# Four-axis board-handling arm with pedestal and suction head

**Who it is for**
- Joinery and panel-furniture shops that feed edge banders and stack sawn boards by hand. They buy from our woodworking catalogue and install with a local electrician.
- 150 a year.

**Handling**
- Payload 30 kg, gripping head included; customers will later fit larger heads.
- The board stays level throughout.
- It grips and lays down 800 to 1,400 mm from the turning axis, at any height from 200 to 1,100 mm above the floor.
- The arm swings through 270°; the board turns 180° either way.
- A quarter turn with full payload takes at most 1.2 s.
- Positions repeat within ±1 mm.

**Supplied head**
- Boards up to 4 kg; slower moves are accepted for the heavier ones.
- It must also hold boards as small as 150 × 250 mm, even with a 35 mm hinge hole under it.
- It tolerates 8 mm of error in stack height.

**Site and interfaces**
- Floor space for the fixed foot: 700 × 800 mm; M16 floor anchors.
- At most 400 kg, without the separate control cabinet.
- 400 V three-phase, 7.6 kW of motors; air at 6 bar.
- Tool face to ISO 9409-1, 63 mm pitch circle, four M6.
- Wood dust all day.

**Safety**
- An emergency stop (category 1, IEC 60204-1) or a mains failure neither drops the board nor lets the arm sink.
- An overrun of any of the three main axes ends on a mechanical stop, even at full speed.

**Our means**
- We weld, machine, form sheet, paint and assemble; regular suppliers cast, forge, mould, extrude, cut gears, heat-treat, grind and build electronics.

---

**Arm lengths from the far corner of the stack**

The hardest point is 1,400 mm out and 1,100 mm up. With the shoulder 145 mm ahead of the waist axis and 656 mm above the floor, the wrist must then stand 1,325 mm from the shoulder. The elbow shouldn't straighten fully, so I stop it about 30° short.

Arms of 750 and 785 mm then span 1,481 mm. Arms 100 mm shorter would span only 1,288 mm and miss the corner. The tool axis reaches 1,760 mm at best, and about 1,580 mm at the 1,100 mm height.

The pedestal is 267 mm high. Standing on the floor, the arm would lift only to about 1,000 mm at 1,400 mm out.

**Level without a fifth motor**

A pitch motor at the wrist could keep the board level. It would face 30 × 9.81 × 0.135 = 40 N m at rest. Accelerating at 12 m/s² with the load 0.26 m below the pivot adds 94 N m. That would put a fifth motor and reducer at the worst place for weight.

Two parallelograms in series do it passively. A rear link runs from a post on the turret to a bell crank at the elbow, and a front link from there to the wrist. The crank's arms are 241 and 233 mm. The controller keeps both parallelograms at least 20° from folding flat, which leaves levers of 88 and 84 mm. The links then carry under 2 kN in normal work.

**Where the elbow motor goes**

A motor at the shoulder with a push rod would take about 17 kg off the elbow, or 17 × 9.81 × 0.75 = 125 N m off the shoulder. It would also add a third linkage beside the two that level the tool. I put motor and reducer on the elbow axis and let a gas spring answer for the weight.

**Torque, joint by joint**

All four axes use servo motors with brakes and cycloidal reducers with built-in main bearings. I count 80% efficiency.

- Shoulder: the payload asks 30 × 9.81 × 1.48 = 436 N m; with the arm's own weight I estimate 1,030. The motor gives 8 × 161 × 0.8 = 1,030, but the reducer is rated at 1,000. The gas spring, rated at 3,000 N and by then pushed in about 80 mm, takes about 280 N m on its 0.09 m lever, which leaves 750 to hold.
- Elbow: an estimated 450 N m, against 6.4 × 121 × 0.8 = 620 from the motor and 600 from the reducer.
- Waist: payload inertia is 30 × 1.76² = 93 kg m², and I allow as much again for the arm. At 6.8 rad/s² that is 1,265 N m, against a 2,000 peak. A quarter turn takes 1.57/2.58 + 2.58/6.8 = 1.0 s.
- Tool: the motor could give 96 N m; the reducer's rating holds it to 78. A 4 kg board needs little of it; the rest is for larger heads.

The shoulder's carrier is held to the arm by the friction of six M12 screws at about 55 kN each, on a 56 mm radius. The 2,500 N m peak needs a friction coefficient of 0.135, so these faces stay clean and unpainted. Even then they give only about 0.15, and scatter in the screws' preload can use that up. The joint needs friction shims or more clamping force, and a slip test, before release. Diamond pins only clock the joint.

**A waist with a hole through it**

With a solid reducer the harness would have to loop round the outside through 320° of swing. A hollow one lets it rise through a fixed 52 mm bore and twist over a free length of 0.91 m. The motor moves aside and drives through 20 and 65 teeth of module 2, so the total ratio is 119:1. At peak torque the teeth push with about 1,110 N. A ball bearing right over the pinion takes most of that off the motor's shaft.

**Castings, links and pins**

At 150 a year, sand castings suit the large bodies: patterns are simple to alter, and cores give hollow sections. Base and turret are iron, since their weight stands over the foot. Upper arm, forearm and wrist are A356, since every kilogram there loads the shoulder. Their walls are 11, 8 and 10 mm. All need cored openings and 2.5 mm of stock on machined faces.

The links, crank and post are ductile iron. The rear link bows back by 62 mm; a straight one would hit the elbow's head when the arm leans back 40°. Each of the linkage's six pivots has two taper roller bearings on a ground 42CrMo4 pin, preloaded by a shim.

The pedestal is welded from 70 mm square tube and plate. Gears are hobbed and case-hardened; most covers are laser-cut sheet.

**Sixteen small cups**

Four large cups would pull harder, but a hinge hole under one would cost a quarter of the grip. I use two rows of eight 15 mm cups at 27.5 mm pitch. A 35 mm hole can uncover two at most, and each port has a flow check valve. The cups cover 115 × 208 mm.

Sixteen cups hold 144 N. With two lost, a safety margin of two and friction of 0.5, a 4 kg board may accelerate at (63/4 − 9.81) × 0.5 = 3 m/s². At the full 12 m/s², all sixteen cups hold only 2.1 kg.

The cup tier floats by 10 mm on two ball bushes and four springs. The head is folded sheet round two milled plates.

**Hoses and cables**

The harness is gripped on both sides of every joint and flexes only between the grips. Corrugated conduit protects it at shoulder and elbow. At the tool, hose and lead form one coil of 2.6 turns. Its mean radius goes from 75 to 54 or 122 mm within one turn either way. At 54 the hose is 3 mm clear of the 48 mm radius neck, but the clipped ends stay wide, so the middle draws in further. I must try it at full turn, and lengthen the coil if it rubs.

**Building and servicing it**

The waist is assembled upside down and set on the pedestal. Shoulder, upper arm, forearm and wrist follow. Three of the linkage's pivots are joined and shimmed on the bench; it is then slid onto the elbow's stub and the pin in the wrist's horn, and shimmed there. The gas spring goes in with the arm leaning back 11° and the anchor's ears loose, so its foot pin slides in unloaded; the ears' screws then push it in by 5 mm. The head is tried on the bench and screwed on whole through key holes.

Grease plugs serve the three large reducers. Gauge holes at each driven joint restore the encoder zeros. The tool's coil unplugs at both ends.

**Check against the brief**

- Payload 30 kg: missed in part. The holding torque is met by estimate, but two castings have a fatigue margin of only 1.2 to 1.5, as said below, and the shoulder's screwed joint may slip at peak torque; load test to come.
- Level board: met by geometry, as both parallelograms stay open over the whole range.
- Working zone: met at all four corners and between them, where the elbow folds to 50° of its 60°.
- Swing and turn: met, 320° and 360° either way.
- Quarter turn: about 1.0 s calculated; to be tested.
- Repeatability: to be tested. One arc minute at full reach is already 0.5 mm.
- Boards of 4 kg: met by calculation at 3 m/s² with a hinge hole; to be tested on real surfaces.
- Small boards and stack error: met, 115 × 208 mm and 10 mm.
- Foot: met, 596 × 688 mm, with the base and its sockets inside the plate.
- Mass: 350 kg estimated; to be weighed.
- Supply and interfaces: met, with 7.6 kW of 400 V motors, ejectors for 6 bar, the 63 mm tool face and eight M16 anchor holes.
- Dust: joints are sealed. Between the pads of the base's foot, 6 mm gaps would let dust in from below, so a foam ring in the base's round mouth stands on the pedestal and closes them. It is 18 mm high before it is squeezed to 16. I claim no protection class; to be tested.
- Stop and mains failure: missed in part. The brakes hold 1,930 N m at the shoulder and 1,450 at the elbow, and the vacuum supply valves stay open without power. The compressor stops with the mains, so the ejectors need an air receiver behind a non-return valve. It must be sized from their air consumption to hold the board until it is taken off. The braking ramp depends on the cabinet; to be tested.
- Mechanical stops: missed in part. The waist's pin is meant to bend in a full-speed overrun. I estimate that it takes up 560 J, while the inertia allowed above brings 0.5 × 186 × 2.58² = 620 J, so it must be thicker, worked out with its dog and socket for this and the motor's push, and tested. The shoulder and elbow buffers take only jogging speed, 30°/s; above that, safe position limits must act first. With the arm leaning forward by more than 39°, nothing solid stops the elbow at its 60° upward limit; the crank's stop comes later. Shoulder and elbow need shock absorbers sized for full speed and the motors' push, one of them at this upward limit; lugs and links must be worked out for their force, and the joints' limits drawn in by the strokes, for which the working zone leaves at least 10°.

Other weak spots are the cast fork at the arm's foot and the wrist's single side arm, where I estimate reversing stresses of 40 to 50 MPa. Sand-cast A356-T6 endures about 60, and a break drops the load, so both must be thickened to a margin of two and fatigue-tested; that adds weight. If the elbow drives at peak torque into the crank's stop, the rear link sees 1,500/0.088 = 17 kN; its bow, pins and bearings must still be worked out for that, and strengthened where they fall short. Two of the base's eight foot holes overhang the pedestal, so only six screws hold it; their load from tipping and from the new waist stop is still to be calculated before release.

**Stops, castings, shoulder joint and air reserve still to come**

None of these changes is in the model that follows yet. All of them hold up its release.

design.py (build123d, millimetres) builds the pieces and their assembly, and ends with product, the parts list, where each made piece names the folder of its shop programs. Its other words: bodies: what moves as one, the first standing still; joins: how the copies of a body hold; joints: a tree, each at 0 in the pose drawn; stops: copies that meet at the end of a range; loops: pins that close a linkage; couples: gears, screws, belts and cables; springs: their two ends; cables: drawn only; order: each copy with the way it comes from, and how far; show: about six seconds of the product at work; stands: false if it is held, hung or bolted down; mounted: what a wall, door or bench holds; in_place: wound, tied or threaded where it sits; yearly: how many are made in a year; spec: the ratings, loads, sizes and flows of such a product; drives: what moves each axis; tools: tool points with their payload; unit: two parts of one bought reducer or screw. Part 1 of 6:

FILE: design.py
"""Four-axis board-handling arm, 30 kg, on its pedestal and with its suction head.

The arm points along +x, its motors lie on the -y side, its levelling links on the +y side.
Every piece keeps the robot's own y, so the pieces of one joint stack up by their y sizes.
"""

import functools
import math
from collections import namedtuple

from build123d import *


UP, DOWN, FAR, NEAR, FRONT, BACK = (0, 0, 1), (0, 0, -1), (0, 1, 0), (0, -1, 0), (1, 0, 0), (-1, 0, 0)
LOW = (Align.CENTER, Align.CENTER, Align.MIN)

# ---------------------------------------------------------------- axes
PEDESTAL_H = 267
TURRET_Z = 447  # underside of the turret's rim, above the floor
SHOULDER_X, SHOULDER_H = 145, 209  # from the waist axis, and above the turret's rim
UPPER_ARM, FOREARM = 750, 785
REAR_PIN = (-212, 115)  # short side of the rear parallelogram, from shoulder and elbow
FRONT_PIN = (185, 142)  # short side of the front parallelogram, from elbow and wrist pivot
TOOL_X, FLANGE_Z = 135, -98  # tool axis and flange face, from the wrist pivot
WAIST_POSE, FOREARM_DROOP = 2.5, 0.6
WAIST_RANGE, SHOULDER_RANGE, ELBOW_RANGE, TOOL_RANGE = 160, (-40, 80), (-60, 60), 360

# ---------------------------------------------------------------- standard parts
PITCH = {3: 0.5, 4: 0.7, 5: 0.8, 6: 1, 8: 1.25, 10: 1.5, 12: 1.75}
CLEAR = {3: 3.4, 4: 4.5, 5: 5.5, 6: 6.6, 8: 9, 10: 11, 12: 13.5}
CAP_HEAD = {3: 5.5, 4: 7, 5: 8.5, 6: 10, 8: 13, 10: 16, 12: 18}  # ISO 4762
COUNTERBORE = {4: 8, 5: 10, 6: 11, 8: 15, 10: 18, 12: 20}
SUNK_HEAD = {3: 6.72, 6: 13.44, 8: 17.92, 10: 22.4}  # ISO 10642
BUTTON_HEAD = {3: (5.7, 1.65), 4: (7.6, 2.2), 5: (9.5, 2.75)}  # ISO 7380
KEY_SIZE = {3: 2.5, 4: 3, 5: 4, 6: 5, 8: 6, 10: 8, 12: 10}
SMALL_KEY = {3: 2, 4: 2.5, 5: 3, 6: 4, 8: 5, 10: 6}
KEY_Z, KEY_DEPTH, SLEEVE_GAP, PLUG_THREAD = {6: 26, 5: 19}, {6: 3.5, 5: 3}, 8, 7  # a motor key's middle from the flange; DIN 6885 keyways
POINT = 0.3  # a 118 degree drill's point, in diameters

Motor = namedtuple("Motor", "flange thick pilot pilot_h circle bolt body long cap total shaft shaft_l key key_l end_screw sockets")
ARM_MOTOR = Motor(110, 10, 95, 5, 130, 8, 100, 186, 84, 228, 22, 40, 6, 20, 6, ((135, 23, 5), (207, 12, 8)))  # 110 mm servo frame; a socket has its z, thread and base
SHORT_MOTOR = ARM_MOTOR._replace(body=96, long=159, cap=80, total=199, sockets=((111, 23, 2), (179, 12, 8)))  # the same frame, for the elbow
TOOL_MOTOR = Motor(62, 8, 50, 3, 70, 5, 62, 106, 44, 134, 14, 30, 5, 16, 5, ((56, 12, 2), (118, 12, 10)))  # 60 mm servo frame
SEAM = 0.8  # between the parts of a motor's or a cylinder's housing

# A cycloidal reducer, z from its input end: radii of pilot, flange and bolt circle; the carrier's radius, bolts, cranks, dowels and grease outlet
Reducer = namedtuple("Reducer", "pilot flange seat thick end length ring bolts bolt hub hub_ring hub_bolts hub_bolt cranks crank_r bore dowels outlet")
Dowels = namedtuple("Dowels", "d long ring angles diamond", defaults=[False])
WAIST_REDUCER = Reducer(112, 137, 13, 30, 68, 75, 125, range(15, 360, 30), 10, 94, 76, (15, 45, 135, 165, 255, 285), 12, (90, 210, 330), 66, 42, None, (66, 108))
SHOULDER_REDUCER = Reducer(80, 95, 26, 18, 62, 70, 87.5, range(15, 360, 30), 8, 68, 56, (92, 118, 144, 272, 298, 324), 12, (28, 208), 34, 17.5, Dowels(12, 20, 56, (170, 350), True), (48, 208))
ELBOW_REDUCER = Reducer(75, 89, 26, 18, 62, 70, 82, range(15, 360, 30), 8, 64, 54, (79, 101, 199, 221, 319, 341), 10, (30, 150, 270), 34, 17.5, Dowels(10, 20, 38, (90, 210), True), (48, 270))
TOOL_REDUCER = Reducer(36, 47, 28, 10, 38, 41, 41, range(30, 360, 60), 4, 27, 14, range(0, 360, 60), 6, (), 0, 12, Dowels(6, 12, 20, (30, 150)), None)
WAIST_CASE_SINK, TOOL_CASE_SINK = 11, 4.5
GREASE_WAY, CROSS_WAY, OUTLET_RING = 6, 8, 8  # grease goes in at a reducer's motor end, and out through its carrier, an O-ring of this bore and the casting
TAPER_PLUG, PLUG_PORT = (10, 1, 8), 11  # DIN 906: thread, pitch and length; its port is tapped so deep, and only a narrower way goes on
PLUG_SPOT = (14, 7)  # the spot face of a plug on a slope: across, and deep on its high side
WAIST_RATIO, SHOULDER_RATIO, ELBOW_RATIO, TOOL_RATIO = 36.75, 161, 121, 63

# A passive pivot, z from the face where its pin enters: lip seal, two taper roller bearings back to back, retainer
# The cones slide on, and the retainer clamps them to a spacer and a shim between them, whose thickness sets the preload.
Pivot = namedtuple("Pivot", "bore od width cone cup rollers journal span retainer retainer_t screw spacer shim")
LINK_PIVOT = Pivot(17, 40, 13.25, 12, 11, 14, 25, 4, 25, 5, 6, 24, (17, 24))  # bearings 30203
WRIST_PIVOT = Pivot(25, 52, 16.25, 15, 13, 16, 35, 63.5, 35, 6, 8, 31, (25, 35))  # bearings 30205
# With the elbow's peak torque on either of the crank's stops, the inner bearing takes up to 52 kN of its static 71, and the stub 160 MPa
CRANK_PIVOT = Pivot(40, 68, 19, 19, 14.5, 22, 50, 7, 48, 8, 10, 48, (40, 50))  # bearings 32008
SEAL_W, BEARING_Z, PIVOT_GAP, SHIM = 7, 7.75, 2, 0.5  # the shim is picked from 0.1 to 1
END_GAP, SPACER_PLAY = 0.5, 0.5  # between pin and retainer; of the spacer on its pin
PRESS, SLIP, WIDE_SLIP, BEARING_FIT = 0.05, 0.04, 0.1, -0.012  # on the shaft's diameter; the third for spigots over 120; the last is g6, so that the cones slide to their preload
SEAT_FIT = 0.025  # a bearing's seat is P7
DIAMOND_LAND, LOCATOR_FIT = 0.25, 0.002  # in diameters: each of a diamond pin's two lands, and what a locating pin's n6 spigot is over size
CORD, CORD_GROOVE = 2.5, (2, 3.4)  # O-rings: cord, and depth and width of its groove
GAUGE = 4  # each axis has a reamed mark on either side of its joint; a gauge with pins of this size enters both only at the axis's zero
Clip = namedtuple("Clip", "bore wall wide legs screw reach end")  # a rubber-lined P-clip
TRUNK_CLIP, SHELF_CLIP = Clip(25, 2.8, 15, 2, 6, 21, 28.5), Clip(19, 2.8, 15, 2, 6, 18, 25.5)  # their linings squeeze ten lines that pack to 25.9, and six that pack to 19.5
WRIST_CLIP, COIL_CLIP = Clip(16, 2.3, 12, 1.6, 5, 15.5, 21.5), Clip(10, 2.3, 12, 1.6, 5, 13, 19)
# Corrugated conduit of size 23, and its fittings: thread, pitch and its length; hexagon; socket; bore; the radius of an elbow
CONDUIT_D, CONDUIT_THREAD, CONDUIT_HEX, CONDUIT_SOCKET, CONDUIT_BORE, CONDUIT_BEND = 28.5, (32, 1.5, 12), (36, 8), (35, 25), 25, 32
HOLDER, PORT_PLATE_T = (40, 24, 32, 7), 8  # the conduit's holder: wide, long, high to its middle, and thick under the screws

# ---------------------------------------------------------------- pedestal
FLOOR_PLATE, TOP_PLATE = (596, 688, 12), (480, 564, 15)
TUBE, TUBE_WALL, TUBE_R = 70, 5, 6
POST_X, POST_Y = 195, 237
POST_H = PEDESTAL_H - FLOOR_PLATE[2] - TOP_PLATE[2]
GUSSET_W, GUSSET_H, GUSSET_T, GUSSET_LAND, GUSSET_SNIPE = 62, 110, 8, 5, 7
ANCHOR_HOLES = ((274, 320, 12), (238, 318, 18), (272, 282, 18))  # a dowel and two M16 floor anchors at each corner
SPARE_HOLES, SPARE_D = ((-190, -171), (-146, -186), (-186, -196)), 14
BASE_ON_PEDESTAL = (63, 10)
LOCATOR, LOCATOR_SPIGOT = (10, 10), (6, 9)  # DIN 6321, one round and one diamond: head across and high

# ---------------------------------------------------------------- base, z from its feet
STOCK = 2.5  # on every machined face of a casting
FOOT, FOOT_R, FOOT_H, PAD, FOOT_WEB = 412, 42, 27, 92, (6, 22)
FOOT_SEAL = (8, 16)  # a foam ring in the base's mouth closes the gaps between the foot's pads: wide and high
PAD_C, PAD_BOLT, PAD_SMALL, FOOT_SINK = 166, 24, 25, 11
SKIRT_R, SKIRT_H, NECK_R, NECK_Z, BASE_H, BASE_WALL, SKIRT_BLEND = 172, 38, 134, 111, 148, 11, 5
WELL_R, DECK_Z = 118, (98, 122)
CARRIER_Z, DECK_RING = 118, 70  # the O-ring under the waist's carrier, by its bore
OUTLET_Z, DRAIN_R, TRUNK_CLIP_AT = 108, NECK_R - 1, (-106, 0, 88)  # the waist's grease way in the deck, its plug's seat, and the boss under it that holds the harness
BOX_X, BOX_Z, BOX_NECK, BOX_W, BOX_LEAN, BOX_WALL = 303, (6, 128), 190, 250, 9, 9
BOX_STEP = (204, 228)
BATTERY_BOX_X, BATTERY_BOX_Y, BATTERY_BOX_Z = (-84, 62), -214, (12, 92)
BATTERY_LID, BATTERY_LID_HOLES, BATTERY_WINDOW = (144, 78, 2), (132, 66), (118, 54)
PANEL, PANEL_HOLES, PANEL_WINDOW = (232, 112, 4), (216, 96), (200, 92)
STOP_PAD_X, STOP_PAD_W, STOP_PAD_Z = (-266, -176), 56, 143
# The dog meets the sleeve at 171 degrees. In a full-speed overrun the pin bends by 45 degrees at 24 kN, which takes up 560 J, and is then renewed
STOP_X, STOP_PIN, STOP_SOCKET, STOP_GRIP, STOP_BOSS_R, STOP_SLEEVE = -200, (22, 74), 38, 0.03, 24, (21.5, 34, 35)  # the sleeve is stretched onto the pin
POINTER_AT, EARTH_AT = (-257, -19), (-236, 12)
BLANK_AT, BLANK_HOLE = (-246, 62), (14, 42)
CABLE_TUBE_D, CABLE_TUBE_BORE, CABLE_TUBE_L, TUBE_FLANGE, TUBE_BOLT_R = 60, 52, 140, (94, 8), 39
SEAL_TRACK = 22  # this much of the tube's top is hardened and ground for the lip seal

# ---------------------------------------------------------------- turret, z from its rim
RIM_R, RIM_H, DRUM_R, DRUM_Z, DRUM_H, ROOF_Z = 180, 14, 166, 25, 61, 45
TUBE_BOSS_R, TUBE_BOSS_Z, TUBE_SEAL, TUBE_CORD_Z, TUBE_COLLAR = 44, 66, (60, 80, 8), 10, (57, 46, 8)
TUBE_GROOVE, COLLAR_LAND, COLLAR_BARB, TUBE_GROMMET_Z = (54, 4), 3, 0.5, (-4, 10)  # the grooves take the collar's barb and the grommet's rib
RING_FLANGE, RING_D, RING_SPIGOT, RING_RELIEF = (75, 3), 70, (CABLE_TUBE_D + 4, 7), (CABLE_TUBE_D + 3.4, 1.5)  # the relief lets the flange seat
DRUM_PAD, RIM_MARK_Z = (200, 157, 12, 22), 5  # the pad's angle, radius, and its two sizes
GEAR_MODULE, WHEEL_TEETH, PINION_TEETH, PINION_SHIFT, BACKLASH = 2, 65, 20, 0.25, 0.1  # the wheel has the opposite shift
WHEEL_W, WHEEL_SEAT, WHEEL_PILOT, WHEEL_BOLT_R = 16, 12, (76, 4), 45
GEAR_CENTRES = GEAR_MODULE * (WHEEL_TEETH + PINION_TEETH) / 2
WAIST_MOTOR_ANGLE, WAIST_MOTOR_Z, PINION_ROOM = 250, 113, 66
# A bearing 6007 right over the pinion's teeth takes their load, and leaves the motor's shaft 330 N of the peak's 1,110; its outer ring floats in the turret
PINION_BEARING, PINION_BEARING_Z, CIRCLIP, CIRCLIP_GROOVE = (35, 62, 14), 46, (1.5, 3.9, 5.6, 5), (33, 1.6, 3.4)  # DIN 471: thick, wide, lugs, gap; groove across, wide, and the land beyond it
CHEEK_Y, CHEEK_R = (-30, 42), (100, 104)
SHOULDER_REDUCER_Y, PLUG_R = -6, 68  # grease plugs lie beside a motor's flange
SHELF = ((107, -127, 0), (198, -70, 25), (222, 0, 150), (198, 70, 25), (122, 136, 150), (66, 190, 20), (-160, 190, 6), (-160, 24, 0), (0, 0, 0))
SHELF_RIBS = ((-51, 200), (-17, 211), (17, 211), (51, 200))
BRACKET_Y, BACK_WALL_X = (172, 190), (-160, -134)
BRACKET = ((72, 50, 0), (42, 92, 60), (-30, 162, 220), (-112, 196, 110), (-160, 192, 4), (-160, 50, 0))
BRACKET_SLOT, BRACKET_PAD, BRACKET_PAD_HOLES = (63, 34, -41, 80), (42, 17, -88, 76), 24
SHELF_CLIP_AT, CONDUIT_AT, CONDUIT_RISE, CONDUIT_PLATE = (-36, 120), (-52, 80), 25, (-97, -29, 55, 103, 8)  # the harness leaves by the bracket's slot
SEAT_X, SEAT_Y, SEAT_Z = (-180, -46), (24, 89), (175, 191)  # the link post's seat
BALANCER_Y, ANCHOR_PIN, BALANCER_PIN = 140, (-188, 124), (95, 5)
# The buffers take the arm at jogging speed, 30 degrees a second. At full speed the drives' safe limits must stop it short of them, as on all such arms
BUFFER_D, BUFFER_H, BUFFER_R, BUFFER_Y = 25, 15, 126, 28.5
PAD_BUFFER, PAD_BUFFER_BACK, PAD_BUFFER_HOLES = (40, 14, 8), 2, 24
FRONT_LUG_ANGLE, ARM_LUG_ANGLE = -27, 104  # of the faces that carry the shoulder's buffers
SHOULDER_STOPS, ELBOW_STOP, LINKAGE_STOP, FOLD_STOP = (-43, 83), 63, 20, 108  # where each buffer meets its stop squarely; the last two are the forearm's rise above level, and its fall below
SHOULDER_MARKS_Y, ELBOW_MARKS_Y, ELBOW_MARK_ANGLE = (34, 52), (60, 103), 135
DOG_R, DOG_T, DOG_ARC, DOG_NOSE, DOG_BOLT, DOG_SINK = (139, 178), 15, 32, (214, 30), (160, 20), 9
DOG_DOWELS = Dowels(10, 24, 160, (-27, 27))

# ---------------------------------------------------------------- upper arm, from the shoulder axis
# rows: z; back and front; inner and outer face; radius of the outer front edge
ARM_ROWS = ((-39, 72, 116, 84, 198, 9), (-33, 48, 126, 82, 203, 12), (-18, 20, 136, 80, 204, 12), (6, -9, 141, 78, 204, 12), (36, -27, 138, 73, 204, 14),
            (72, -38, 128, 64, 204, 22), (125, -41, 115, 55, 203, 30), (195, -39, 111, 66, 201, 34), (290, -37, 107, 85, 200, 34),
            (430, -39, 103, 90, 200, 34), (560, -43, 100, 92, 200, 32), (660, -44, 97, 92, 200, 30))
ARM_WALL, ARM_HOLLOW = 11, (125, 640)
HUB_R, HUB_Y, HUB_SKIRT, HUB_SEAT_Y = 105, (45, 88), (97, 60), 86
HUB_BLEND, HUB_BLEND_ARC = 22, (-12, 75)  # the hub flares into the front of the foot
HUB_WASHER = (13, 24, 2.5)  # ISO 7089; spreads a carrier screw's 55 kN to 180 MPa on the aluminium
FORK_Y, FORK_R, FORK_SWING = (110, 170), 33, (155, 262)
FORK_BLEND, FORK_HAUNCH = 6, (20, 60)  # at the root of the inner cheek, where the load reverses at every swing: a blend all round, and a larger one, radius and length, from the eye to the window
ARM_WINDOW = ((86, 56, 10), (46, 78, 70), (-22, 82, 14), (-4, 32, 80), (49, -4, 9), (57, 27, 30))
ARM_OUTER_Y, ARM_INNER_Y = 200, 90
ARM_PORT_X, ARM_OVAL, ARM_PORT = 35, (423, 46, 84), (349, 48)
ARM_PADS, ARM_PAD, ARM_PAD_HOLES = (167, 532), (46, 25, 6), 23
ARM_PORT_Y, OVAL_SEAT_Y, OVAL_WINDOW, OVAL_SCREWS, OVAL_BOSS = 198, 93, (50, 36), 66, (96, 58, 106)  # the seats of the conduit's fitting and of the oval cover
HEAD_R, HEAD_Y, HEAD_SEAT = 92, (93, 148), (80, 120)
ARM_LUG_Y, ARM_LUG_R, ARM_LUG_POCKET = 16, (108, 146), (84, 119, 133, -20, 16)
STOP_U, STOP_Y, STOP_T = (110, 156), 73, 24  # the elbow's stops on upper arm and crank: along the forearm, their ends
FOLD_FACE, TAIL_LUG = 48, (22, 42, 14)  # the angle of the crank lug's back, and the lug on the forearm's tail that meets it: thick at its tip and at its root, and the y where it begins
ELBOW_OUTLET_Y, ARM_PINHOLE = 110, ((122, 188.5, 89), 25, 18)
HEAD_PINHOLE = (12, -86)  # under the stub, from the elbow axis
EYE_BORE, FOOT_PIN_HEAD, FOOT_PIN_Y = 20, (52, 8), (88, 204)
NEEDLE_BEARING, NEEDLE_FIT = (EYE_BORE, 26, 20), 0.02  # HK2020, two in each of the balancer's eyes
NEEDLE_SEAT = NEEDLE_BEARING[1] - PRESS  # the press alone holds a drawn cup
LOCK_Y, LOCK_GROOVE, LOCK_SCREW, LOCK_SINK = 184, (17, 8.5), (8, 16), 14  # a set screw from below holds the foot pin by a groove

# ---------------------------------------------------------------- forearm, from the elbow axis
ROOT_R, TIP_R, FOREARM_WALL = 101, 33, 8
FOREARM_TOP = ((185, 98), (400, 83), (605, 60))
FOREARM_BOTTOM = ((190, -39), (320, -21), (470, -13), (600, -13), (690, -18))
FOREARM_NEAR = ((-110, 6), (0, -8), (95, -25), (190, -41), (290, -50), (500, -54), (830, -57))
FOREARM_FAR = ((-110, 70, 0), (95, 70, 120), (165, 55, 200), (830, 55, 0))
ROOT_RINGS = ((99, 82), (96, 89))
RECESS_R, RECESS_Y, ELBOW_SEAT_R, ELBOW_MOTOR_Y, ELBOW_REDUCER_Y = 91, 11, 78, 0, 27
TIP_Y = (-58, 56)
NEAR_WINDOW, NEAR_FRAME = (225, 22, 60, 27, 5), (78, 39, -51, -33)
NEAR_PADS = ((135, 46, 48, 17, -39), (335, 31, 20, 46, -57), (540, 19, 20, 32, -60))
COVER_AT, COVER, COVER_HOLES, COVER_WINDOW, COVER_Y = (208, 25), (82, 44, 2), (69, 32), (54, 24), 58
ELBOW_LUG = (112, 152, -19, 29, 88)
FOREARM_PORT, BELLY_SLOPE, BELLY_BOSS, FOREARM_EXIT, EXIT_D = (131, 8, -59), 19, (46, 12), (610, -49, 22), 30
ELBOW_MOTOR_THREAD = 17  # its screws have 15 of it, nearly two diameters, in the aluminium

# ---------------------------------------------------------------- levelling linkage
EYE_R, EYE_L, DRAFT = 28, 48, 1.5
REAR_LINK_Y, REAR_LINK_T, REAR_LINK_DEPTH, REAR_LINK_BOW = 118, 38, 47, 62
REAR_POCKETS, REAR_POCKET, REAR_BUTTONS = ((75, 352), (398, 675)), (32, 15), (56, 375, 694)
FRONT_LINK_Y, FRONT_LINK_T, FRONT_LINK_DEPTH = 112, 18, 31
FRONT_EYES_Y = (102, 74)  # near faces of its eyes at the crank and at the horn
FRONT_POCKET, FRONT_POCKET_PITCH = (144, 20, 6.5), 170
BUTTON_D, BUTTON_H = 19, 2
CAP_T, CAP_SPIGOT, CAP_BOLT_R, HORN_CLAMP_T, HORN_CLAMP_WEB = 4, 3, 24, 16, 8
CRANK_CAP, WRIST_CAP, POST_CAP_HOLE = (80, 5), (64, 3), (4, 3)
CAP_REBATE = (2, 1.2)  # under the rim of a cap, for two levers
# The crank's cap goes on last, when no anvil can back the hub: it slides in on sealant, and a set screw from below holds it by a groove
CRANK_CAP_SPIGOT, CRANK_CAP_GROOVE, CRANK_CAP_SCREW, CRANK_CAP_LOCK = 7.5, (65, 4.2), (4, 8), (235, 4)  # the last is the screw's angle, and its way from the hub's face
PIN_BUTT, PIN_BOLT_R, PIN_WEB = (32, 14), 11.5, 3.8
POST_Y0, POST_FOOT_T = 49, 16
CRANK_Y, CRANK_PARTING, CRANK_HUB_R, CRANK_HUB_Y, CRANK_POCKET = (150, 186), 160, 41, (140, 201), (8, 15)
CRANK_WINDOW, CRANK_WINDOW_RIM = (70, (66, 93, 120), 14), (4, 4)  # radius, angles and width; its rim, wide and high
STUB_T, STUB_POCKET_Y, STUB_POCKET, STUB_POCKET_ANGLES = 18, 126, ((42, 19), (67, 27), 8), (90, 210, 330)
EAR_T, EAR_Y, EAR_BOLTS_Z, EAR_LAND, EAR_SEAT = 25, (90, 165), (69, 179), 14, 18
BALANCER_D, BALANCER_L, BALANCER_ROD, BALANCER_STROKE, BALANCER_EYES = 56, 230, 16, (-6, 114), ((30, 54), (18, 48))  # its stroke outlasts both buffers

# ---------------------------------------------------------------- wrist, from its pivot
CUP_R, CUP_WALL, CUP_Z, CUP_FLOOR = 71, 10, -34, -17
WRIST_NECK_R, WRIST_NECK_Z, TOOL_MOTOR_Z = 48, -60, -14
SIDE_ARM_Y, SIDE_ARM_TAPER, SIDE_ARM_BLEND = 85, (44, 94), 40  # the side arm's far face, and where it tapers into the cup's wall, well past the window's corner
CUP_RIM = ((-80, 14, 0), (-62, 14, 14), (-52, 25, 20), (0, 49, 0), (48, 78, 14), (54, 104, 0))  # y, z
WRIST_BOSS_Y, WRIST_BUTT, WRIST_BOLT_R, WRIST_RECESS = (58, 88), (44, 14), 15, (52, 8)
HAUNCH, HAUNCH_BLEND, FLOOR_X, TIP_ROOM = (17, 15), 12, (38, 126), 41  # a haunch, wide and high, blends the side arm into the cup's floor, since the load reverses there at every swing
HORN_Y = (48, 72)
HORN_ROWS = ((44, 132, 160, 63, 67, 1.5), (66, 126, 174, 56, 69, 4), (90, 130, 184, 50, 70.5, 6), (112, 144, 191, 49, 71.5, 6), (126, 162, 198, 49, 71.5, 5), (142, 166, 204, 50, 71, 4))
GUARD_PAD, GUARD_HOLES, GUARD_T = (92, 1, 50, 26, -74), 30, 3
GUIDE_HOLES = ((52, 27), (80, 27))
WRIST_AIR, WRIST_SIGNAL, WRIST_NICHE, NICHE_Z = (52, 0, 78), (52, -26, 55), (30, 68, -42, 14, 6), -25  # two fittings hang in a niche under the floor: place and heading
# The coil that feeds the head: radius; the angle and radius at which the wrist's clip holds it; its whole turns; where the head's clip stands, and on how high a spacer
COIL_R, COIL_START, COIL_TURNS, COIL_END, COIL_SPACER = 75, (135, 74), 2, (25, -76), (5.3, 10, 8)
GUIDE, GUARD_X, GUARD_H = (42, 93, 14, 35, 46), (-2, 31, 114), (38, 26)  # guide: from, to, upright, edge of its foot, high
GUARD_CRANK, GUARD_CLIP, NECK_MARK_Z = (42, 64, 16), (12, 6, 20), -41  # crank: from, to, outward; the clip's place and slope

# ---------------------------------------------------------------- suction head, from the flange face
UPPER_TIER, LOWER_TIER = (160, 218, 30, 50), (140, 198, 26, 62)  # across, along, corner, high
COVER_T, COVER_BEND, TRAY_Z = 1, 1, -105
CORNER_RELIEF, CORNER_WING = 1, 0.3  # the bends stop short of the corners, and the flanges close them above
HEAD_PLATE, FLOAT_PLATE = (146, 204, 28, 12), (134, 192, 25.5, 8)
HEAD_WINDOW, HEAD_WINDOW_X, HEAD_WINDOW_YS = 36, 49, (-66, -22, 22, 66)  # they lighten the head plate
FLOAT, TOWER_AT, TOWER_D, TOWER_NECK, TOWER_COLLAR = 10, (17, 62), 20, 12, (24, 2)
FLOAT_SPRING = (16, 1.2, 4, 28, 20)  # outside, wire, coils, free and fitted length
PILLAR, PILLAR_SEAT, PILLAR_HEAD, PILLAR_WASHER = (8, 70), (10, 8), (13, 3), (5.3, 15, 1)  # two pillars, pressed into reamed holes, guide the float; each size across and long
BALL_BUSH, BUSH_GRIP = (8, 15, 45), 0.02  # LM8LUU
FLANGE_D, FLANGE_T, FLANGE_BACK, FLANGE_CIRCLE, FLANGE_PILOT = 90, 10, 88, 63, 40  # tool face to ISO 9409-1-63-4-M6
FLANGE_SPANNER, FLANGE_MARK_Z = ((30, 18), (90, 5)), 18  # holes in its rim, by angle and height
FLANGE_SPIGOT, FLANGE_RECESS, FLANGE_WEB, FLANGE_SKIRT, RING_BORE = (16, 2.5), 6, 10, (60, 2), 32
HEAD_AIR, HEAD_SIGNAL, FITTING_SLOT = (-56, -64), (-36, -84), 28  # the head's two fittings, and the slot for their nuts
BULKHEAD, BULKHEAD_COLLAR, BRANCH = (14, 15), (17, 3), 3  # such a fitting's thread, collar and outlets
KEY_HOLE = 11  # the head's screws and their key pass up through rails, tray and floating plate
TRAY_HOLES, TRAY_HOLE_D = ((-30, 50), (30, 50), (0, 13)), 3  # in both end walls
RAIL_T, RAIL_BEND, RAIL_X, RAIL_Z, RAIL_L, RAIL_BOLTS = 2, 2, (13, 32, 62), -140, (220, 208, 180), (-81, 0, 81)
RAIL_BOLT_X, RAIL_NOTCH, RAIL_SHOULDER = 21, (63, 14, 14), -124
CUPS, CUP_PITCH, CUP_X, STEM, STEM_BARB = 8, 27.5, 50, (8, 12, 11), (3.2, 7, 2)  # stem: body, its length, its thread; barb: across, long, bore
EJECTOR, EJECTOR_LUG, EJECTOR_X, EJECTOR_PITCH, EJECTOR_BOLTS, HOSE_SLOT = (20, 168, 40), 10, 44, 18, 78, (146, 10)

# ---------------------------------------------------------------- connectors and encoder back-up
SOCKET_FLANGE, SOCKET_HOLES, SOCKET_CUT, SOCKET_AT, AIR_AT = (43, 93, 5), (32, 83), (35, 60), (-70, 4), (70, 0)  # size 10B housings
BOARD, BOARD_HOLES, BOARD_AT, BATTERY, BATTERY_AT, BATTERY_LUGS, STANDOFF = (56, 44, 1.6), (47, 35), -27, (52, 28, 28), 30, 38, (5, 10)
BOARD_PLUGS = 14  # the battery's plug and the encoders', to either side of the board's middle
POINTER, POINTER_NOTCH = (16, 3, 42, 63), (GAUGE + 0.1, 10)  # wide, thick, high, reach
POINTER_FOOT, POINTER_DOWEL, POINTER_PINS, POINTER_SCREW = (-8, 5, 42), (4, 10), ((-1, 0), (-1, 36)), (-1, 18)  # a round and a diamond dowel fix it, and a screw holds it down
POINTER_SPIGOT = (3, 6)  # of the diamond dowel


# ================================================================ ways of drawing
def polar(r, angle):
    return r * math.cos(math.radians(angle)), r * math.sin(math.radians(angle))


def swung(angle, u, v):
    """The point u, v, turned about the origin."""
    return tuple((Rot(0, 0, angle) * Pos(u, v)).position)[:2]


def side(y):
    """A sketch plane across the robot at y; its u is x, its v is z."""
    return Plane.XZ.offset(-y)


def facing(at, way, turn=0):
    """A place whose z points along way."""
    square = FRONT if abs(way[0]) < 1e-6 else FAR if abs(way[1]) < 1e-6 else UP
    return Location(Plane(at, square, way)) * Rot(0, 0, turn)


def ring(place, r, angles, z=0):
    """Points on a bolt circle round a place's z axis."""
    return [tuple((place * Pos(*polar(r, a), z)).position) for a in angles]


def round_about(r, angles, z=0):
    """Places on a bolt circle."""
    return [Pos(*polar(r, a), z) for a in angles]


def corners(w, h):
    return [(sx * w / 2, sy * h / 2) for sx in (-1, 1) for sy in (-1, 1)]


def bend_points(before, at, after, r):
    """Start, middle and end of the arc of radius r that rounds a corner."""
    a, b = (before - at).normalized(), (after - at).normalized()
    half = math.radians(a.get_angle(b)) / 2
    return at + a * (r / math.tan(half)), at + (a + b).normalized() * (r / math.sin(half) - r), at + b * (r / math.tan(half))


def outline(*points):
    """A face through corners (u, v), or (u, v, radius) where they are rounded."""
    at = [Vector(p[0], p[1]) for p in points]
    bends = [bend_points(at[k - 1], at[k], at[(k + 1) % len(at)], p[2]) if len(p) > 2 and p[2] else (at[k],) for k, p in enumerate(points)]
    edges = []
    for bend, following in zip(bends, bends[1:] + bends[:1]):
        if len(bend) == 3:
            edges.append(Edge.make_three_point_arc(*bend))
        if (following[0] - bend[-1]).length > 1e-6:
            edges.append(Edge.make_line(bend[-1], following[0]))
    face = Face(Wire(edges))
    return face if face.normal_at().Z > 0 else -face


def oblong(u0, u1, v0, v1, r=0):
    return outline((u0, v0, r), (u1, v0, r), (u1, v1, r), (u0, v1, r))


def octagon(w, h, corner):
    return [(w / 2, h / 2 - corner), (w / 2 - corner, h / 2), (corner - w / 2, h / 2), (-w / 2, h / 2 - corner),
            (-w / 2, corner - h / 2), (corner - w / 2, -h / 2), (w / 2 - corner, -h / 2), (w / 2, corner - h / 2)]


def hexagon(flats):
    return outline(*[polar(flats / math.sqrt(3), a) for a in range(0, 360, 60)])


def plate(w, h, r=0):
    return oblong(-w / 2, w / 2, -h / 2, h / 2, r)


def across(shape, y0, y1, mode=Mode.ADD, taper=0):
    """Extrudes a side outline (x, z) from y0 to y1."""
    extrude(side(y0) * shape, abs(y1 - y0), dir=FAR if y1 > y0 else NEAR, taper=taper, mode=mode)


def upright(shape, z0, z1, mode=Mode.ADD):
    """Extrudes a plan outline (x, y) from z0 to z1."""
    extrude(Plane.XY.offset(z0) * shape, z1 - z0, dir=UP, mode=mode)


def lengthwise(shape, x0, x1, mode=Mode.ADD):
    """Extrudes a front outline (y, z) from x0 to x1."""
    extrude(Plane.YZ.offset(x0) * shape, x1 - x0, dir=FRONT, mode=mode)


def disc(r, u=0, v=0):
    return Pos(u, v) * Face(Wire.make_circle(r))


def slot(length, width, u=0, v=0, angle=0):
    r = width / 2
    return Pos(u, v) * Rot(0, 0, angle) * outline((-length / 2, -r, r), (length / 2, -r, r), (length / 2, r, r), (-length / 2, r, r))


def spun(profile, place=Location(), mode=Mode.ADD):
    """Revolves a profile (radius, z) about a place's z axis."""
    revolve(place * (Plane.XZ * outline(*profile)), Axis.Z.located(place), mode=mode)


def sleeve(r0, r1, z0, z1, place=Location(), mode=Mode.ADD):
    spun([(r0, z0), (r1, z0), (r1, z1), (r0, z1)], place, mode)


def bent(path, t, r):
    """The section of a sheet t thick: path is one of its faces, the metal lies to its left, and each bend has r inside."""
    at = [Vector(*p) for p in path]
    ways = [(b - a).normalized() for a, b in zip(at, at[1:])]
    left = [Vector(-w.Y, w.X) * t for w in ways]
    turns = [a.cross(b).Z > 0 for a, b in zip(ways, ways[1:])]
    face = [path[0], *[(*p, r + t * turn) for p, turn in zip(path[1:], turns)], path[-1]]
    back = [at[0] + left[0], *[p + (a + b) / (1 + a.dot(b) / t ** 2) for p, a, b in zip(at[1:], left, left[1:])], at[-1] + left[-1]]
    return outline(*face, *[(p.X, p.Y, radius) for p, radius in zip(back, [0, *[r + t * (not turn) for turn in turns], 0])][::-1])


def eased(rows, count=22):
    """Rows at even steps, on curves that pass through the given ones and never overshoot them."""
    steps = [math.hypot(b[0] - a[0], max(abs(v - u) for u, v in zip(a[1:5], b[1:5]))) for a, b in zip(rows, rows[1:])]
    rates = [[(v - u) / h for u, v in zip(a, b)] for a, b, h in zip(rows, rows[1:], steps)]
    slopes = [rates[0], *([2 * p * q / (p + q) if p * q > 0 else 0 for p, q in zip(a, b)] for a, b in zip(rates, rates[1:])), rates[-1]]
    out = []
    for i in range(count):
        s, k = i * sum(steps) / (count - 1), 0
        while k < len(steps) - 1 and s > steps[k]:
            s, k = s - steps[k], k + 1
        t, h = s / steps[k], steps[k]
        out.append([(1 + 2 * t) * (1 - t) ** 2 * a + t * (1 - t) ** 2 * h * p + t * t * (3 - 2 * t) * b + t * t * (t - 1) * h * q
                    for a, b, p, q in zip(rows[k], rows[k + 1], slopes[k], slopes[k + 1])])
    return out


# ---------------------------------------------------------------- holes: one list serves the drawing and the machine
Holes = namedtuple("Holes", "name kind way spots d depth through lead pitch", defaults=[0])  # way: out of the face that they enter


def drilled(name, way, spots, d, depth, through=True):
    return Holes(name, "drill", way, spots, d, depth, through, 0)


def tapped(name, way, spots, m, depth, through=False, pitch=None):
    return Holes(name, "tap", way, spots, m, depth, through, 0, pitch or PITCH[m])


def reamed(name, way, spots, d, depth, through=False):
    return Holes(name, "ream", way, spots, d, depth, through, 0.5)


def sunk(name, way, spots, d, depth):
    return Holes(name, "sink", way, spots, d, depth, False, 0)


def bored(name, way, spot, d, depth, lead=0.8, through=False):
    return Holes(name, "bore", way, [spot], d, depth, through, lead)


def countersunk(name, way, spots, m, thick):
    return [drilled(name, way, spots, CLEAR[m], thick), Holes(name + ", countersinks", "cone", way, spots, SUNK_HEAD[m], SUNK_HEAD[m] / 2, False, 0)]


def pilot_hole(holes):
    """Diameter and full depth of the drilled hole under a thread or a reamer."""
    if holes.kind == "tap":
        return round(holes.d - holes.pitch + 0.001, 1), holes.depth + (0 if holes.through else 3 * holes.pitch)
    return round(holes.d - 0.2, 1) if holes.d <= 13 else holes.d - 0.5, holes.depth + (0 if holes.through else 1 if holes.d > GAUGE else 0.5)


def cut_holes(groups):
    for holes in groups:
        r, deep, lead = holes.d / 2, holes.depth, holes.lead
        profile = [(0, 0), *([(r + lead, 0), (r, -lead)] if lead else [(r, 0)]), (r, -deep)]
        if holes.kind == "cone":
            profile = [(0, 0), (r, 0), (0, -deep)]
        elif holes.through or holes.kind in ("sink", "bore"):
            profile += [(0, -deep)]
        elif holes.kind == "drill":
            profile += [(0, -deep - POINT * holes.d)]
        else:
            d, full = pilot_hole(holes)
            profile += [(d / 2, -deep), (d / 2, -full), (0, -full - POINT * d)]
        tool = Solid.revolve(Plane.XZ * outline(*profile), 360, Axis.Z)
        with Locations(*[facing(spot, holes.way) for spot in holes.spots]):
            add(tool, mode=Mode.SUBTRACT)


def screwed(name, way, spots, m, thick, sink=0):
    """Clearance holes for cap screws, counterbored by sink."""
    return [drilled(name, way, spots, CLEAR[m], thick)] + ([sunk(name + ", counterbores", way, spots, COUNTERBORE[m], sink)] if sink else [])


def motor_holes(motor, place, wall=0, thread=0):
    """A servo motor's seat on the face at place; the pilot goes through the wall, if one is given. Its O-ring and its blind threads keep the grease in."""
    out, deep = Plane(place).z_dir, CORD_GROOVE[0]
    way = tuple(round(v, 9) for v in out)
    return [bored("seat of the motor's O-ring", way, tuple(place.position), motor.pilot + 7, deep, 0),
            bored("motor pilot H7", way, tuple(place.position - out * deep), motor.pilot, (wall or motor.pilot_h + 1) - deep, 0.5, bool(wall)),
            tapped("motor screws", way, ring(place, motor.circle / 2, range(45, 360, 90)), motor.bolt, thread or 1.5 * motor.bolt)]


def out_of(place):
    return tuple(round(v, 9) for v in Plane(place).z_dir)


def plug_port(name, way, spots):
    return tapped(name, way, spots, TAPER_PLUG[0], PLUG_PORT, pitch=TAPER_PLUG[1])


def plug_holes(name, places, wall):
    """For plugs that fill and vent a grease room: a port, and a way from its floor through the wall"""
    way, spots = out_of(places[0]), [tuple(place.position) for place in places]
    return [plug_port(name, way, spots), drilled(name + ", ways", way, spots, GREASE_WAY, wall)]


def conduit_port(place, wall):
    return tapped("conduit fitting", out_of(place), [tuple(place.position)], CONDUIT_THREAD[0], wall, True, CONDUIT_THREAD[1])


def grease_outlet(unit, place):
    """The outlet in the carrier of a reducer that stands at place."""
    return place * Pos(*polar(*unit.outlet), unit.length)


def outlet_holes(outlet, depth, plug, cross=0):
    """From a carrier's outlet through the casting to a plug, by a cross way if they aren't in line"""
    way, at, mouth = tuple(-v for v in out_of(outlet)), [tuple(outlet.position)], [tuple(plug.position)]
    return [sunk("seat of the outlet's O-ring", way, at, OUTLET_RING + 2 * CORD, CORD_GROOVE[0]), drilled("grease outlet", way, at, GREASE_WAY, depth, False),
            *[drilled("cross way", out_of(plug), mouth, CROSS_WAY, cross, False)] * (cross > 0), plug_port("outlet's plug", out_of(plug), mouth)]


def dowel_places(dowels, z):
    return round_about(dowels.ring, dowels.angles, z)


def carrier_dowels(unit, place):
    """Sliding holes for the dowels that a carrier holds; the pilot centres the joint, they clock it, and its screws' friction carries the torque"""
    pins = unit.dowels
    return reamed("carrier dowels", tuple(-v for v in out_of(place)), ring(place, pins.ring, pins.angles, unit.length), pins.d + SLIP / 2, pins.long / 2 + 1)


def zero_mark(name, way, spot, wall=0):
    """A hole for the gauge; it goes through the wall, if one is given."""
    return reamed(name, way, [spot], GAUGE, wall + 1 if wall else 6, bool(wall))._replace(lead=0)


def rim_mark(name, r, angle, y, x=0, z=0, wall=0):
    """A zero mark in a rim whose axis lies across the robot."""
    (u, v), (du, dv) = polar(r, angle), polar(1, angle)
    return zero_mark(name, (du, 0, dv), (x + u, y, z + v), wall)


def pad_screws(place, z=0):
    return [place * Pos(k * PAD_BUFFER_HOLES / 2, 0, z) for k in (-1, 1)]


def pad_holes(place):
    return tapped("buffer", out_of(place), [tuple(at.position) for at in pad_screws(place)], 4, 9)


def bearing_seats(pivot, place, length):
    """The stepped bore of a pivot's eye; place lies on the face where the pin enters."""
    inward = Plane(place).z_dir
    first, way = BEARING_Z + pivot.width, tuple(round(v, 9) for v in inward)
    back = tuple(-v for v in way)
    return [bored("shoulder between the bearings", back, tuple(place.position), pivot.od - 6, length, 0, True),
            bored("seat of seal and first bearing", back, tuple(place.position), pivot.od - SEAT_FIT, first),
            bored("seat of second bearing", way, tuple(place.position + inward * length), pivot.od - SEAT_FIT, length - first - pivot.span)]


def pin_socket(place, thick, way):
    """A boss that holds a link pin by its butt, with a ring of screws; place is the pin's own, way points out of the boss's back."""
    socket, at = PIN_BUTT[1] - PIVOT_GAP, lambda z: tuple((place * Pos(0, 0, z)).position)
    return [bored("pin socket H7", tuple(-v for v in way), at(-PIVOT_GAP), PIN_BUTT[0], socket),
            *screwed("pin screws", way, ring(place, PIN_BOLT_R, range(30, 360, 60), -PIVOT_GAP - thick), 4, thick - socket, thick - socket - PIN_WEB),
            drilled("jack hole", way, [at(-PIVOT_GAP - thick)], CLEAR[4], thick - socket)]


# ================================================================ base
BASE_PADS = corners(2 * PAD_C, 2 * PAD_C)
PAD_BOLTS = [(x + k * math.copysign(PAD_BOLT, x), y - k * math.copysign(PAD_BOLT, y)) for x, y in BASE_PADS for k in (-1, 1)]
BASE_BOLTS = [(x, y) for x, y in PAD_BOLTS if x < PAD_C]  # the two foremost holes overhang the pedestal
BASE_DOWELS = [(x, y) for x, y in BASE_PADS if x < 0]
POINTER_SEAT = Pos(*POINTER_AT, STOP_PAD_Z)
WAIST_CARRIER = facing((0, 0, CARRIER_Z + WAIST_REDUCER.length), DOWN, WAIST_POSE)
PANEL_FACE = Pos(-BOX_X, 0, BOX_Z[0]) * Rot(0, BOX_LEAN, 0) * Location(Plane((0, 0, (BOX_Z[1] - BOX_Z[0]) / 2 + 1), NEAR, BACK))
PANEL_WAY = tuple(Plane(PANEL_FACE).z_dir)
PANEL_SCREWS = [(u, v) for u in (-PANEL_HOLES[0] / 2, PANEL_HOLES[0] / 2) for v in (-PANEL_HOLES[1] / 2, 0, PANEL_HOLES[1] / 2)]
LID_FACE = facing((sum(BATTERY_BOX_X) / 2, BATTERY_BOX_Y, sum(BATTERY_BOX_Z) / 2), NEAR)
WAIST_OUTLET = grease_outlet(WAIST_REDUCER, WAIST_CARRIER)
WAIST_DRAIN = Rot(0, 0, -WAIST_POSE - WAIST_REDUCER.outlet[1]) * facing((DRAIN_R, 0, OUTLET_Z), FRONT)
TRUNK_CLIP_FACE = facing(TRUNK_CLIP_AT, DOWN, 90)
BASE_HOLES = [
    *screwed("foot bolts", UP, [(x, y, FOOT_H) for x, y in PAD_BOLTS], 12, FOOT_H, FOOT_SINK),
    reamed("dowels", DOWN, [(x, y, 0) for x, y in BASE_PADS], LOCATOR[0] + SLIP / 2, FOOT_H, True),
    tapped("jack screws", UP, [(x + polar(PAD_SMALL, a)[0], y + polar(PAD_SMALL, a)[1], FOOT_H) for x, y in BASE_PADS for a in range(0, 360, 90)], 8, FOOT_H, True),
    bored("carrier pilot H7", UP, (0, 0, DECK_Z[1]), 2 * WAIST_REDUCER.hub, DECK_Z[1] - CARRIER_Z),
    bored("seat of the carrier's O-ring", UP, (0, 0, CARRIER_Z), DECK_RING + 2 * CORD, CORD_GROOVE[0], 0),
    bored("cable tube seat", DOWN, (0, 0, DECK_Z[0]), CABLE_TUBE_D, CARRIER_Z - CORD_GROOVE[0] - DECK_Z[0], through=True),
    drilled("carrier screws", DOWN, [(x, y, DECK_Z[0]) for x, y, _ in ring(WAIST_CARRIER, WAIST_REDUCER.hub_ring, WAIST_REDUCER.hub_bolts)], CLEAR[12], CARRIER_Z - DECK_Z[0]),
    tapped("cable tube screws", DOWN, ring(Pos(0, 0, DECK_Z[0]), TUBE_BOLT_R, range(45, 360, 90)), 6, 12),
    tapped("harness clip", DOWN, ring(TRUNK_CLIP_FACE, TRUNK_CLIP.reach, [0]), TRUNK_CLIP.screw, 12),
    sunk("plug's spot face", out_of(WAIST_DRAIN), [tuple((WAIST_DRAIN * Pos(0, 0, PLUG_SPOT[1])).position)], *PLUG_SPOT),
    *outlet_holes(WAIST_OUTLET, CARRIER_Z - OUTLET_Z, WAIST_DRAIN, DRAIN_R - WAIST_REDUCER.outlet[0]),
    bored("stop pin H7", UP, (STOP_X, 0, STOP_PAD_Z), STOP_PIN[0], STOP_SOCKET),
    drilled("knock-out hole", UP, [(STOP_X, 0, STOP_PAD_Z - STOP_SOCKET)], 8, STOP_PAD_Z - STOP_SOCKET - DECK_Z[0]),
    tapped("pointer", UP, [tuple((POINTER_SEAT * Pos(POINTER_SCREW)).position)], 5, 10),
    reamed("pointer's dowel", UP, [tuple((POINTER_SEAT * Pos(POINTER_PINS[0])).position)], POINTER_DOWEL[0], POINTER_DOWEL[1] - POINTER[1]),
    reamed("pointer's diamond dowel", UP, [tuple((POINTER_SEAT * Pos(POINTER_PINS[1])).position)], POINTER_SPIGOT[0], POINTER_SPIGOT[1] + 1)._replace(lead=0),
    tapped("earth screw", UP, [(*EARTH_AT, STOP_PAD_Z)], 8, 13),
    drilled("drain", FRONT, [(NECK_R, 0, 133)], 8, NECK_R - WELL_R + 1),
    tapped("battery lid", NEAR, [tuple((LID_FACE * Pos(u, v)).position) for u, v in corners(*BATTERY_LID_HOLES)], 4, 8),
    tapped("connector panel", PANEL_WAY, [tuple((PANEL_FACE * Pos(u, v)).position) for u, v in PANEL_SCREWS], 5, 10),
]

@functools.cache
def base_casting():
    neck, wide, (z0, z1), wall = BOX_NECK / 2, BOX_W / 2, BOX_Z, BOX_WALL
    skirt = [(0, 12), (SKIRT_R, 12), (SKIRT_R, SKIRT_H, 10), (NECK_R, NECK_Z, 12), (NECK_R, BASE_H), (0, BASE_H)]
    with BuildPart() as box:  # the connector box, with its leaning back
        upright(outline((-100, neck), (-BOX_STEP[0], neck, 8), (-BOX_STEP[1], wide, 8), (-BOX_X - 10, wide), (-BOX_X - 10, -wide), (-BOX_STEP[1], -wide, 8), (-BOX_STEP[0], -neck, 8), (-100, -neck)), z0, z1)
        fillet(box.edges().group_by(Axis.Z)[-1].filter_by(lambda e: abs(e.center().Y) > 1), 5)
        split(bisect_by=Plane(PANEL_FACE), keep=Keep.BOTTOM)
    with BuildPart() as room:
        upright(outline((-142, neck - wall), (-BOX_STEP[0] - 4, neck - wall), (-BOX_STEP[1] - 4, wide - wall), (-BOX_X, wide - wall), (-BOX_X, wall - wide), (-BOX_STEP[1] - 4, wall - wide), (-BOX_STEP[0] - 4, wall - neck), (-142, wall - neck)), z0 + wall, z1 - wall)
        split(bisect_by=Plane(PANEL_FACE).offset(-18), keep=Keep.BOTTOM)
        fillet(room.edges(), 4)
        spun(skirt, mode=Mode.SUBTRACT)
    with BuildPart() as base:
        upright(oblong(-FOOT / 2, FOOT / 2, -FOOT / 2, FOOT / 2, FOOT_R), 0, FOOT_H)
        gap = FOOT / 2 - PAD  # between the corner pads the foot is thinner, above and below
        between = outline((gap, gap), (gap, FOOT), (-gap, FOOT), (-gap, gap), (-FOOT, gap), (-FOOT, -gap), (-gap, -gap), (-gap, -FOOT), (gap, -FOOT), (gap, -gap), (FOOT, -gap), (FOOT, gap))
        upright(between, 0, FOOT_WEB[0], Mode.SUBTRACT)
        upright(between, FOOT_WEB[1], FOOT_H, Mode.SUBTRACT)
        spun(skirt)
        spun([(SKIRT_R - 1, 12), (SKIRT_R + SKIRT_BLEND + 1, 12), (SKIRT_R + SKIRT_BLEND + 1, FOOT_WEB[1]), (SKIRT_R, FOOT_WEB[1], SKIRT_BLEND), (SKIRT_R, SKIRT_H - 4), (SKIRT_R - 1, SKIRT_H - 4)])
        add(box.part)
        across(oblong(*BATTERY_BOX_X, *BATTERY_BOX_Z, 4), BATTERY_BOX_Y, -110)
        upright(oblong(*STOP_PAD_X, -STOP_PAD_W / 2, STOP_PAD_W / 2, 5), z1 - 1, STOP_PAD_Z)
        for x in (-258, -232):  # ribs that back the stop
            lengthwise(outline((-52, z1 - 1), (52, z1 - 1), (STOP_PAD_W / 2, STOP_PAD_Z - 2), (-STOP_PAD_W / 2, STOP_PAD_Z - 2)), x, x + 8)
        spun([(0, -1), (SKIRT_R - BASE_WALL, -1), (SKIRT_R - BASE_WALL, SKIRT_H - 3, 8), (NECK_R - 5, DECK_Z[0], 6), (0, DECK_Z[0])], mode=Mode.SUBTRACT)
        spun([(0, DECK_Z[1]), (WELL_R, DECK_Z[1], 4), (WELL_R, BASE_H), (0, BASE_H)], mode=Mode.SUBTRACT)
        add(room.part, mode=Mode.SUBTRACT)
        lengthwise(oblong(-70, 70, 26, 88, 12), -175, -90, Mode.SUBTRACT)  # way from the box to the tube
        upright(disc(STOP_BOSS_R, STOP_X), DECK_Z[0], z1 - 1)  # round the stop pin's socket
        extrude(TRUNK_CLIP_FACE * oblong(-12, TRUNK_CLIP.end + 2, -10, 10, 4), TRUNK_CLIP_AT[2] - DECK_Z[0] - 1)
        extrude(PANEL_FACE * oblong(-PANEL_WINDOW[0] / 2, PANEL_WINDOW[0] / 2, -PANEL_WINDOW[1] / 2, PANEL_WINDOW[1] / 2, 10), -25, mode=Mode.SUBTRACT)
        extrude(LID_FACE * oblong(-BATTERY_WINDOW[0] / 2, BATTERY_WINDOW[0] / 2, -BATTERY_WINDOW[1] / 2, BATTERY_WINDOW[1] / 2, 8), -102, mode=Mode.SUBTRACT)
        across(slot(BLANK_HOLE[1], BLANK_HOLE[0], *BLANK_AT, 90), -wide, wall + 1 - wide, Mode.SUBTRACT)
    return base.part


def make_base():
    with BuildPart() as base:
        add(base_casting())
        cut_holes(BASE_HOLES)
    return base.part


# ================================================================ turret
SHOULDER = (SHOULDER_X, SHOULDER_H)
WAIST_CASE = facing((0, 0, WAIST_REDUCER.seat), DOWN)
WAIST_MOTOR = Pos(*polar(GEAR_CENTRES, WAIST_MOTOR_ANGLE), WAIST_MOTOR_Z)
SHOULDER_MOTOR = facing((SHOULDER_X, CHEEK_Y[0], SHOULDER_H), NEAR)
SHOULDER_CASE = facing((SHOULDER_X, SHOULDER_REDUCER_Y, SHOULDER_H), FAR)
POST_AT = (SHOULDER_X + REAR_PIN[0], SHOULDER_H + REAR_PIN[1])
POST_BOLTS, POST_DOWELS = ((-58, 35), (-113, 35), (-168, 35), (-168, 76)), ((-85, 35), (-141, 35))
FRONT_BUFFER = Pos(SHOULDER_X, BUFFER_Y, SHOULDER_H) * Rot(0, -FRONT_LUG_ANGLE, 0) * Pos(BUFFER_R, 0, 0)
PLUG_ANGLE = 60
GREASE_PLUG = Pos(SHOULDER_X, SHOULDER_REDUCER_Y - 4, SHOULDER_H) * Rot(0, 90 - PLUG_ANGLE, 0) * Pos(0, 0, CHEEK_R[1])
WAIST_PLUGS, SHOULDER_VENT = round_about(GEAR_CENTRES, (90, 180), DRUM_H), SHOULDER_MOTOR * Pos(0, -PLUG_R)
SHOULDER_FLANGE_Y, CHEEK_WALL = SHOULDER_REDUCER_Y + SHOULDER_REDUCER.seat, SHOULDER_REDUCER_Y - 2 - CHEEK_Y[0]
SHELF_CLIP_FACE = facing((*SHELF_CLIP_AT, DRUM_H), UP, 180)
BRACKET_PAD_Y = BRACKET_Y[1] + 3
BRACKET_SCREWS = [(BRACKET_PAD[2], BRACKET_PAD[3] + k * BRACKET_PAD_HOLES / 2) for k in (-1, 1)]
PINION_SEAT_Z = (ROOF_Z - 1, PINION_BEARING_Z + PINION_BEARING[2] + 6)
TURRET_HOLES = [
    bored("waist reducer pilot H7", DOWN, (0, 0, 0), 2 * WAIST_REDUCER.pilot, WAIST_REDUCER.seat + 3, 1),
    bored("tube seal seat", DOWN, (0, 0, ROOF_Z), TUBE_SEAL[1], TUBE_SEAL[2] + 1),
    bored("tube hole", DOWN, (0, 0, ROOF_Z), RING_SPIGOT[0], TUBE_BOSS_Z - ROOF_Z, 0, True),
    tapped("waist reducer screws", DOWN, ring(WAIST_CASE, WAIST_REDUCER.ring, WAIST_REDUCER.bolts, WAIST_REDUCER.seat), 10, 20),
    tapped("stop dog", DOWN, ring(Location(), DOG_BOLT[0], (-DOG_BOLT[1], DOG_BOLT[1])), 8, 16),
    reamed("stop dog's dowels", DOWN, ring(Location(), DOG_DOWELS.ring, DOG_DOWELS.angles), DOG_DOWELS.d, DOG_DOWELS.long / 2),
    zero_mark("zero mark", BACK, (-RIM_R, POINTER_AT[1], RIM_MARK_Z)),
    rim_mark("zero mark", CHEEK_R[1], 0, SHOULDER_MARKS_Y[0], *SHOULDER, CHEEK_R[1] - SHOULDER_REDUCER.flange - 1),
    *motor_holes(ARM_MOTOR, WAIST_MOTOR),
    bored("pinion bearing's seat H7", UP, (*polar(GEAR_CENTRES, WAIST_MOTOR_ANGLE), PINION_SEAT_Z[1]), PINION_BEARING[1], PINION_SEAT_Z[1] - PINION_SEAT_Z[0], 0, True),
    *plug_holes("waist's plugs", WAIST_PLUGS, DRUM_H - ROOF_Z),
    tapped("harness clip", UP, ring(SHELF_CLIP_FACE, SHELF_CLIP.reach, [0]), SHELF_CLIP.screw, 9.5),
    tapped("link post", UP, [(x, y, SEAT_Z[1]) for x, y in POST_BOLTS], 10, SEAT_Z[1] - SEAT_Z[0] + 2),
    reamed("link post dowels", UP, [(x, y, SEAT_Z[1]) for x, y in POST_DOWELS], 8, 12),
    bored("shoulder reducer flange", FAR, (SHOULDER_X, CHEEK_Y[1], SHOULDER_H), 2 * SHOULDER_REDUCER.flange + 2, CHEEK_Y[1] - SHOULDER_FLANGE_Y),
    bored("shoulder reducer pilot H7", FAR, (SHOULDER_X, SHOULDER_FLANGE_Y, SHOULDER_H), 2 * SHOULDER_REDUCER.pilot, SHOULDER_REDUCER.seat + 2, 1),
    tapped("shoulder reducer screws", FAR, ring(SHOULDER_CASE, SHOULDER_REDUCER.ring, SHOULDER_REDUCER.bolts, SHOULDER_REDUCER.seat), 8, 19),
    *motor_holes(ARM_MOTOR, SHOULDER_MOTOR, CHEEK_WALL),
    *plug_holes("shoulder's vent", [SHOULDER_VENT], CHEEK_WALL),
    tapped("anchor ears", BACK, [(BACK_WALL_X[0], y + EAR_T / 2, z) for y in EAR_Y for z in EAR_BOLTS_Z], 8, 18),
    tapped("buffer", tuple(Plane(FRONT_BUFFER).z_dir), [tuple(FRONT_BUFFER.position)], 6, 12),
    plug_port("grease plug", tuple(Plane(GREASE_PLUG).z_dir), [tuple(GREASE_PLUG.position)]),
    drilled("grease way", tuple(Plane(GREASE_PLUG).z_dir), [tuple(GREASE_PLUG.position)], 6, 30, False),
    tapped("conduit clamp", FAR, [(x, BRACKET_PAD_Y, z) for x, z in BRACKET_SCREWS], 6, 12),
    tapped("sign", FAR, [(x, BRACKET_Y[1], 153) for x in (-102, -124)], 8, 10),
]
